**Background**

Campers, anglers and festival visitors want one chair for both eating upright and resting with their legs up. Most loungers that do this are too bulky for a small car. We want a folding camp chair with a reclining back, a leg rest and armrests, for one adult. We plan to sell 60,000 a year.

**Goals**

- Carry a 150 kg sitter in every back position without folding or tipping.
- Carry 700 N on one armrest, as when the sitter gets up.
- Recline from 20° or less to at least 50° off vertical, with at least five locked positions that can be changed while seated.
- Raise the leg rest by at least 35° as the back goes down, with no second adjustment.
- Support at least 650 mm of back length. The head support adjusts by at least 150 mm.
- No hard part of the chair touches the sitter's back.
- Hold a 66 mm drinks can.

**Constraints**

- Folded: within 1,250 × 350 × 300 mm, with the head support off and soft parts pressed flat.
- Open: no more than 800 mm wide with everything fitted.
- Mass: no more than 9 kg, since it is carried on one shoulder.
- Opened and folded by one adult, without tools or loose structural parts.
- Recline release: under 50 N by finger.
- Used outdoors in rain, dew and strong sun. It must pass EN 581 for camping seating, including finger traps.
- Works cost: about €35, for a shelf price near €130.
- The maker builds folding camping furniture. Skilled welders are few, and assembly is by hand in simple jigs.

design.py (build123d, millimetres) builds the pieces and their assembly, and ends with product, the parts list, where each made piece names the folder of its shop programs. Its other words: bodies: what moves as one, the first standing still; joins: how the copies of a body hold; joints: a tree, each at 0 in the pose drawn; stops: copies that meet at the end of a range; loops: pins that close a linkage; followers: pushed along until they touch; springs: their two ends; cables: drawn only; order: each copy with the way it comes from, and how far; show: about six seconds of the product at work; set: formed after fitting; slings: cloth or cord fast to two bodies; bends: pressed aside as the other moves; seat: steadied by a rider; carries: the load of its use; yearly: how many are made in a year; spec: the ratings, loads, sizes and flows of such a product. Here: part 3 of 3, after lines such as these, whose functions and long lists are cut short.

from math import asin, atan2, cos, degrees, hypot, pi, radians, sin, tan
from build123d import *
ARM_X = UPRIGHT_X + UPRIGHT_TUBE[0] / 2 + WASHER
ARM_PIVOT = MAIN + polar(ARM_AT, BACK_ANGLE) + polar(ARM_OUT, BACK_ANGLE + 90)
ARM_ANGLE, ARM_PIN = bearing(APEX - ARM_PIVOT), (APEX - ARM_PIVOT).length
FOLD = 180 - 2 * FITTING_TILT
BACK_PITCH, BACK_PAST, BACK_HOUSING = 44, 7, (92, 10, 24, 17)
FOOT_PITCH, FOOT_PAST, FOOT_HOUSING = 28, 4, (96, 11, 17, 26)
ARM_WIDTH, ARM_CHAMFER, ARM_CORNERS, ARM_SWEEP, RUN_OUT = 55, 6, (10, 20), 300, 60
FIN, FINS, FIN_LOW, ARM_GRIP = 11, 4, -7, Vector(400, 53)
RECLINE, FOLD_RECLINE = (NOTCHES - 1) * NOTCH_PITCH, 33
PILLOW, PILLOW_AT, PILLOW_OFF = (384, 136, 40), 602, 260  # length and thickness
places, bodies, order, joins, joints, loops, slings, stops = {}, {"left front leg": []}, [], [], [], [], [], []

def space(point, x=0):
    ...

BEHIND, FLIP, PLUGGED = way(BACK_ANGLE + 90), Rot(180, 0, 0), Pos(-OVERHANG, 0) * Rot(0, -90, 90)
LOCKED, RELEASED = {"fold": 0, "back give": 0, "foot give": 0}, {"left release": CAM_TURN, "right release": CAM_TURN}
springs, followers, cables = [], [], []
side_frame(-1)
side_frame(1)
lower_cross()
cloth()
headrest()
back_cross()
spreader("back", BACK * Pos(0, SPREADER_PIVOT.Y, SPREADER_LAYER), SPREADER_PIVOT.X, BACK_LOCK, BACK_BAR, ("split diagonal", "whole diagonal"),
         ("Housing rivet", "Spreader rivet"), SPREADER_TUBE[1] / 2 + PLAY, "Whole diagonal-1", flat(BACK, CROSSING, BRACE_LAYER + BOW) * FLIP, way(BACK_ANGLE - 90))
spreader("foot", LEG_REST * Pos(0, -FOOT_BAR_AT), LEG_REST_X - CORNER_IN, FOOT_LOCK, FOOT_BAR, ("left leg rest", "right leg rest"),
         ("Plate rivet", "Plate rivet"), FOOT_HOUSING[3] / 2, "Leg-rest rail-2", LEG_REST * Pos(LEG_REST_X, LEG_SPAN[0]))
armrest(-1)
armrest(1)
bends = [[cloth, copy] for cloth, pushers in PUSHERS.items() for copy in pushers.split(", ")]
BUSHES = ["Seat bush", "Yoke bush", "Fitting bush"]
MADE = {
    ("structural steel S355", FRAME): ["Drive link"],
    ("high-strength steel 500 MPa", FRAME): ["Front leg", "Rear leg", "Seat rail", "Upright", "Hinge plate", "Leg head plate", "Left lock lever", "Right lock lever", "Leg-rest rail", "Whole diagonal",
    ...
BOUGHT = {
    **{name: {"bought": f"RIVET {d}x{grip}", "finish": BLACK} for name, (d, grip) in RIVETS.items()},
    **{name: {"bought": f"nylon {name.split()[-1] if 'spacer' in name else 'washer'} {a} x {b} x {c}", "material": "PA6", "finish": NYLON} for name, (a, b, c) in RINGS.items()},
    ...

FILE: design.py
product = {
    "name": "Folding reclining camp chair",
    "yearly": 60000,
    "pieces": {**{name: {"folder": name.lower().replace(" ", "_").replace("-", "_"), "material": material, "finish": finish, **({"set": True} if name in (*BUSHES, "Spreader rivet") else {})}
                  for (material, finish), names in MADE.items() for name in names}, **BOUGHT},
    "bodies": bodies, "joins": joins, "joints": joints, "loops": loops, "stops": stops, "slings": slings, "bends": bends, "springs": springs, "followers": followers, "cables": cables, "order": order,
    "show": [{"move": RELEASED, "seconds": 0.5},
             {"move": {"recline": RECLINE, **LOCKED}, "seconds": 1.3},
             {"move": {"recline": FOLD_RECLINE, **LOCKED}, "seconds": 1},
             {"move": {"back lock": 2 * BACK_PAST, "foot lock": 2 * FOOT_PAST, "back swing": 0, "foot swing": 0, "fold": 0, "recline": FOLD_RECLINE, "headrest": PILLOW_OFF}, "seconds": 0.7},
             {"move": {**LOCKED, "fold": FOLD, "recline": FOLD_RECLINE}, "seconds": 2.5}],
    "carries": [{"on": ["Seat mesh-1"], "newtons": 1470}], "seat": "Seat mesh-1",
    "spec": {"grams": 11400, "size": [None, None, 1160], "use": "outdoor",
             "loads": [{"on": "Back mesh-1", "newtons": 410, "way": BEHIND}, {"on": "Leg mesh-1", "newtons": 300, "way": BEHIND},  # by a sitter, whose weight keeps the chair down
                       {"on": "Right armrest-1", "newtons": 700, "way": [0, 0, -1], "at": space(ARM_PIVOT + ARM_GRIP.rotate(Axis.Z, ARM_ANGLE), ARM_X + ARM_WIDTH / 2)}]},
}
